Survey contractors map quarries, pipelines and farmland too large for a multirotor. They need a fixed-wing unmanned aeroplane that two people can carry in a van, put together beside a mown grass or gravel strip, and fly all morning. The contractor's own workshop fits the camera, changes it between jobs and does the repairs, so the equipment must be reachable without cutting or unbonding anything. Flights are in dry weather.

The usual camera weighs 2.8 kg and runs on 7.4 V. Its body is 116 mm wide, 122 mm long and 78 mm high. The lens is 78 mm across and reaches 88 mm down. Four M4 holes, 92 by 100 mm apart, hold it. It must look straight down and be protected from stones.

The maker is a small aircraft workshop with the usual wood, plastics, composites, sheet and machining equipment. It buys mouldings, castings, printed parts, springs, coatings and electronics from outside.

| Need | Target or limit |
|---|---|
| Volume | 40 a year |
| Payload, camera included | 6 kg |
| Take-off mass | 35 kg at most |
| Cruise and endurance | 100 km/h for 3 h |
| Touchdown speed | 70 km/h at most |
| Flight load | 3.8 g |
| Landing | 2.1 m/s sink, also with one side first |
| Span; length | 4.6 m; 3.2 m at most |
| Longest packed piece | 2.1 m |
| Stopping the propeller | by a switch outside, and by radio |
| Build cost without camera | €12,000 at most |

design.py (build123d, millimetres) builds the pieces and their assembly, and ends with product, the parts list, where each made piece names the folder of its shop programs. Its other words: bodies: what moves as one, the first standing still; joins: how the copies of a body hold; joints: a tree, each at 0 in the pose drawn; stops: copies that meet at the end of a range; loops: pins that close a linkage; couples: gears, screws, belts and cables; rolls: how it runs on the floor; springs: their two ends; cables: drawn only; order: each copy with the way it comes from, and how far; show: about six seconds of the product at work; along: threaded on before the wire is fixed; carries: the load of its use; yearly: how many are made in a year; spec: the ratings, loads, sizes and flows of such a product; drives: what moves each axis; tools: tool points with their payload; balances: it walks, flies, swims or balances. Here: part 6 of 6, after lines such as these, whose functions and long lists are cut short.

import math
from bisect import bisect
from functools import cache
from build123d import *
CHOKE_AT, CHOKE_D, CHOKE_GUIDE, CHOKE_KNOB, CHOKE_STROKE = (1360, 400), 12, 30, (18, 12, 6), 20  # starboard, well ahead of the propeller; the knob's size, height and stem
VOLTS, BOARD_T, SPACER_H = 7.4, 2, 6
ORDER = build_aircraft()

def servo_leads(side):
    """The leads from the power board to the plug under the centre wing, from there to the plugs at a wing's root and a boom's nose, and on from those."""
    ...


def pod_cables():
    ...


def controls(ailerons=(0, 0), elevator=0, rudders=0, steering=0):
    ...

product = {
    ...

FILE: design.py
    # Servo bus, 7.4 V: two flight packs, each through a pole of the outside master switch, which cuts all drives, and on the power board through its XT60 plug,
    #   a 30 A fuse and an ideal diode; 3 A on average, and 50 A (25 A a pack) if all servos stall at once. The packs are charged through the outside socket.
    #   Each of the nine servos (5.2 A at stall; driver and potentiometer inside it) has its own resetting fuse of 2.6 A and a JST VH plug (10 A) on the board,
    #   and a three-core lead for supply, return and pulse. The leads part at keyed plugs under the centre wing and in the wing roots, boom sockets and starboard fin.
    #   The mapping camera takes 1.6 A through its own fuse.
    # Avionics, 5 V 1.8 A: two buck-boost regulators of 3 A, each on its own fuse from the bus, feed the autopilot's two inputs; either is enough, and both hold 5 V
    #   down to a bus of 3 V. The autopilot sends the nine pulses through the ribbon, and feeds the satellite receiver, control receiver, air data sensor
    #   and data radio; the radio feeds the pilot's camera and the aerial under the belly.
    # Ignition, 7.4 V 1.1 A: its own pack, then on the stop board a fuse, the outside switch and a transistor that an open-collector stage holds on
    #   while the autopilot's 3.3 V output is high. The switch, a low output, a dead autopilot or a broken lead each stop the engine.
    #   The module reads the Hall sensor and fires both plugs through screened leads.
    "cables": pod_cables() + servo_leads(1) + servo_leads(-1),
    "order": ORDER,
    "show": [
        {"move": {"propeller": 540, "throttle": -30, "choke knob": CHOKE_STROKE, **controls((15, -20), 20, 25, 30)}, "seconds": 1.2, "steady": True},
        {"move": {"propeller": 1080, "choke knob": 0, **controls((-20, 15), -20, -25, -30)}, "seconds": 1.2, "steady": True},
        {"move": {"propeller": 1800, "throttle": 0, "port flap": 30, "starboard flap": 30, "roll": 200, **controls()}, "seconds": 1.2, "steady": True},
        {"move": {"propeller": 3240, "throttle": 37, "port flap": 15, "starboard flap": 15, "suspension": 12, "roll": 800}, "seconds": 1.4, "steady": True},
        {"move": {"propeller": 4680, "suspension": 0, "roll": 1900, **controls(elevator=-18)}, "seconds": 1.2, "steady": True},
    ],
    "spec": {
        "grams": 26200,  # an estimate: 23 kg dry, plus the empty tank and the mapping camera
        "size": [4170, 2860, 755],
        "volts": VOLTS,
    },
}
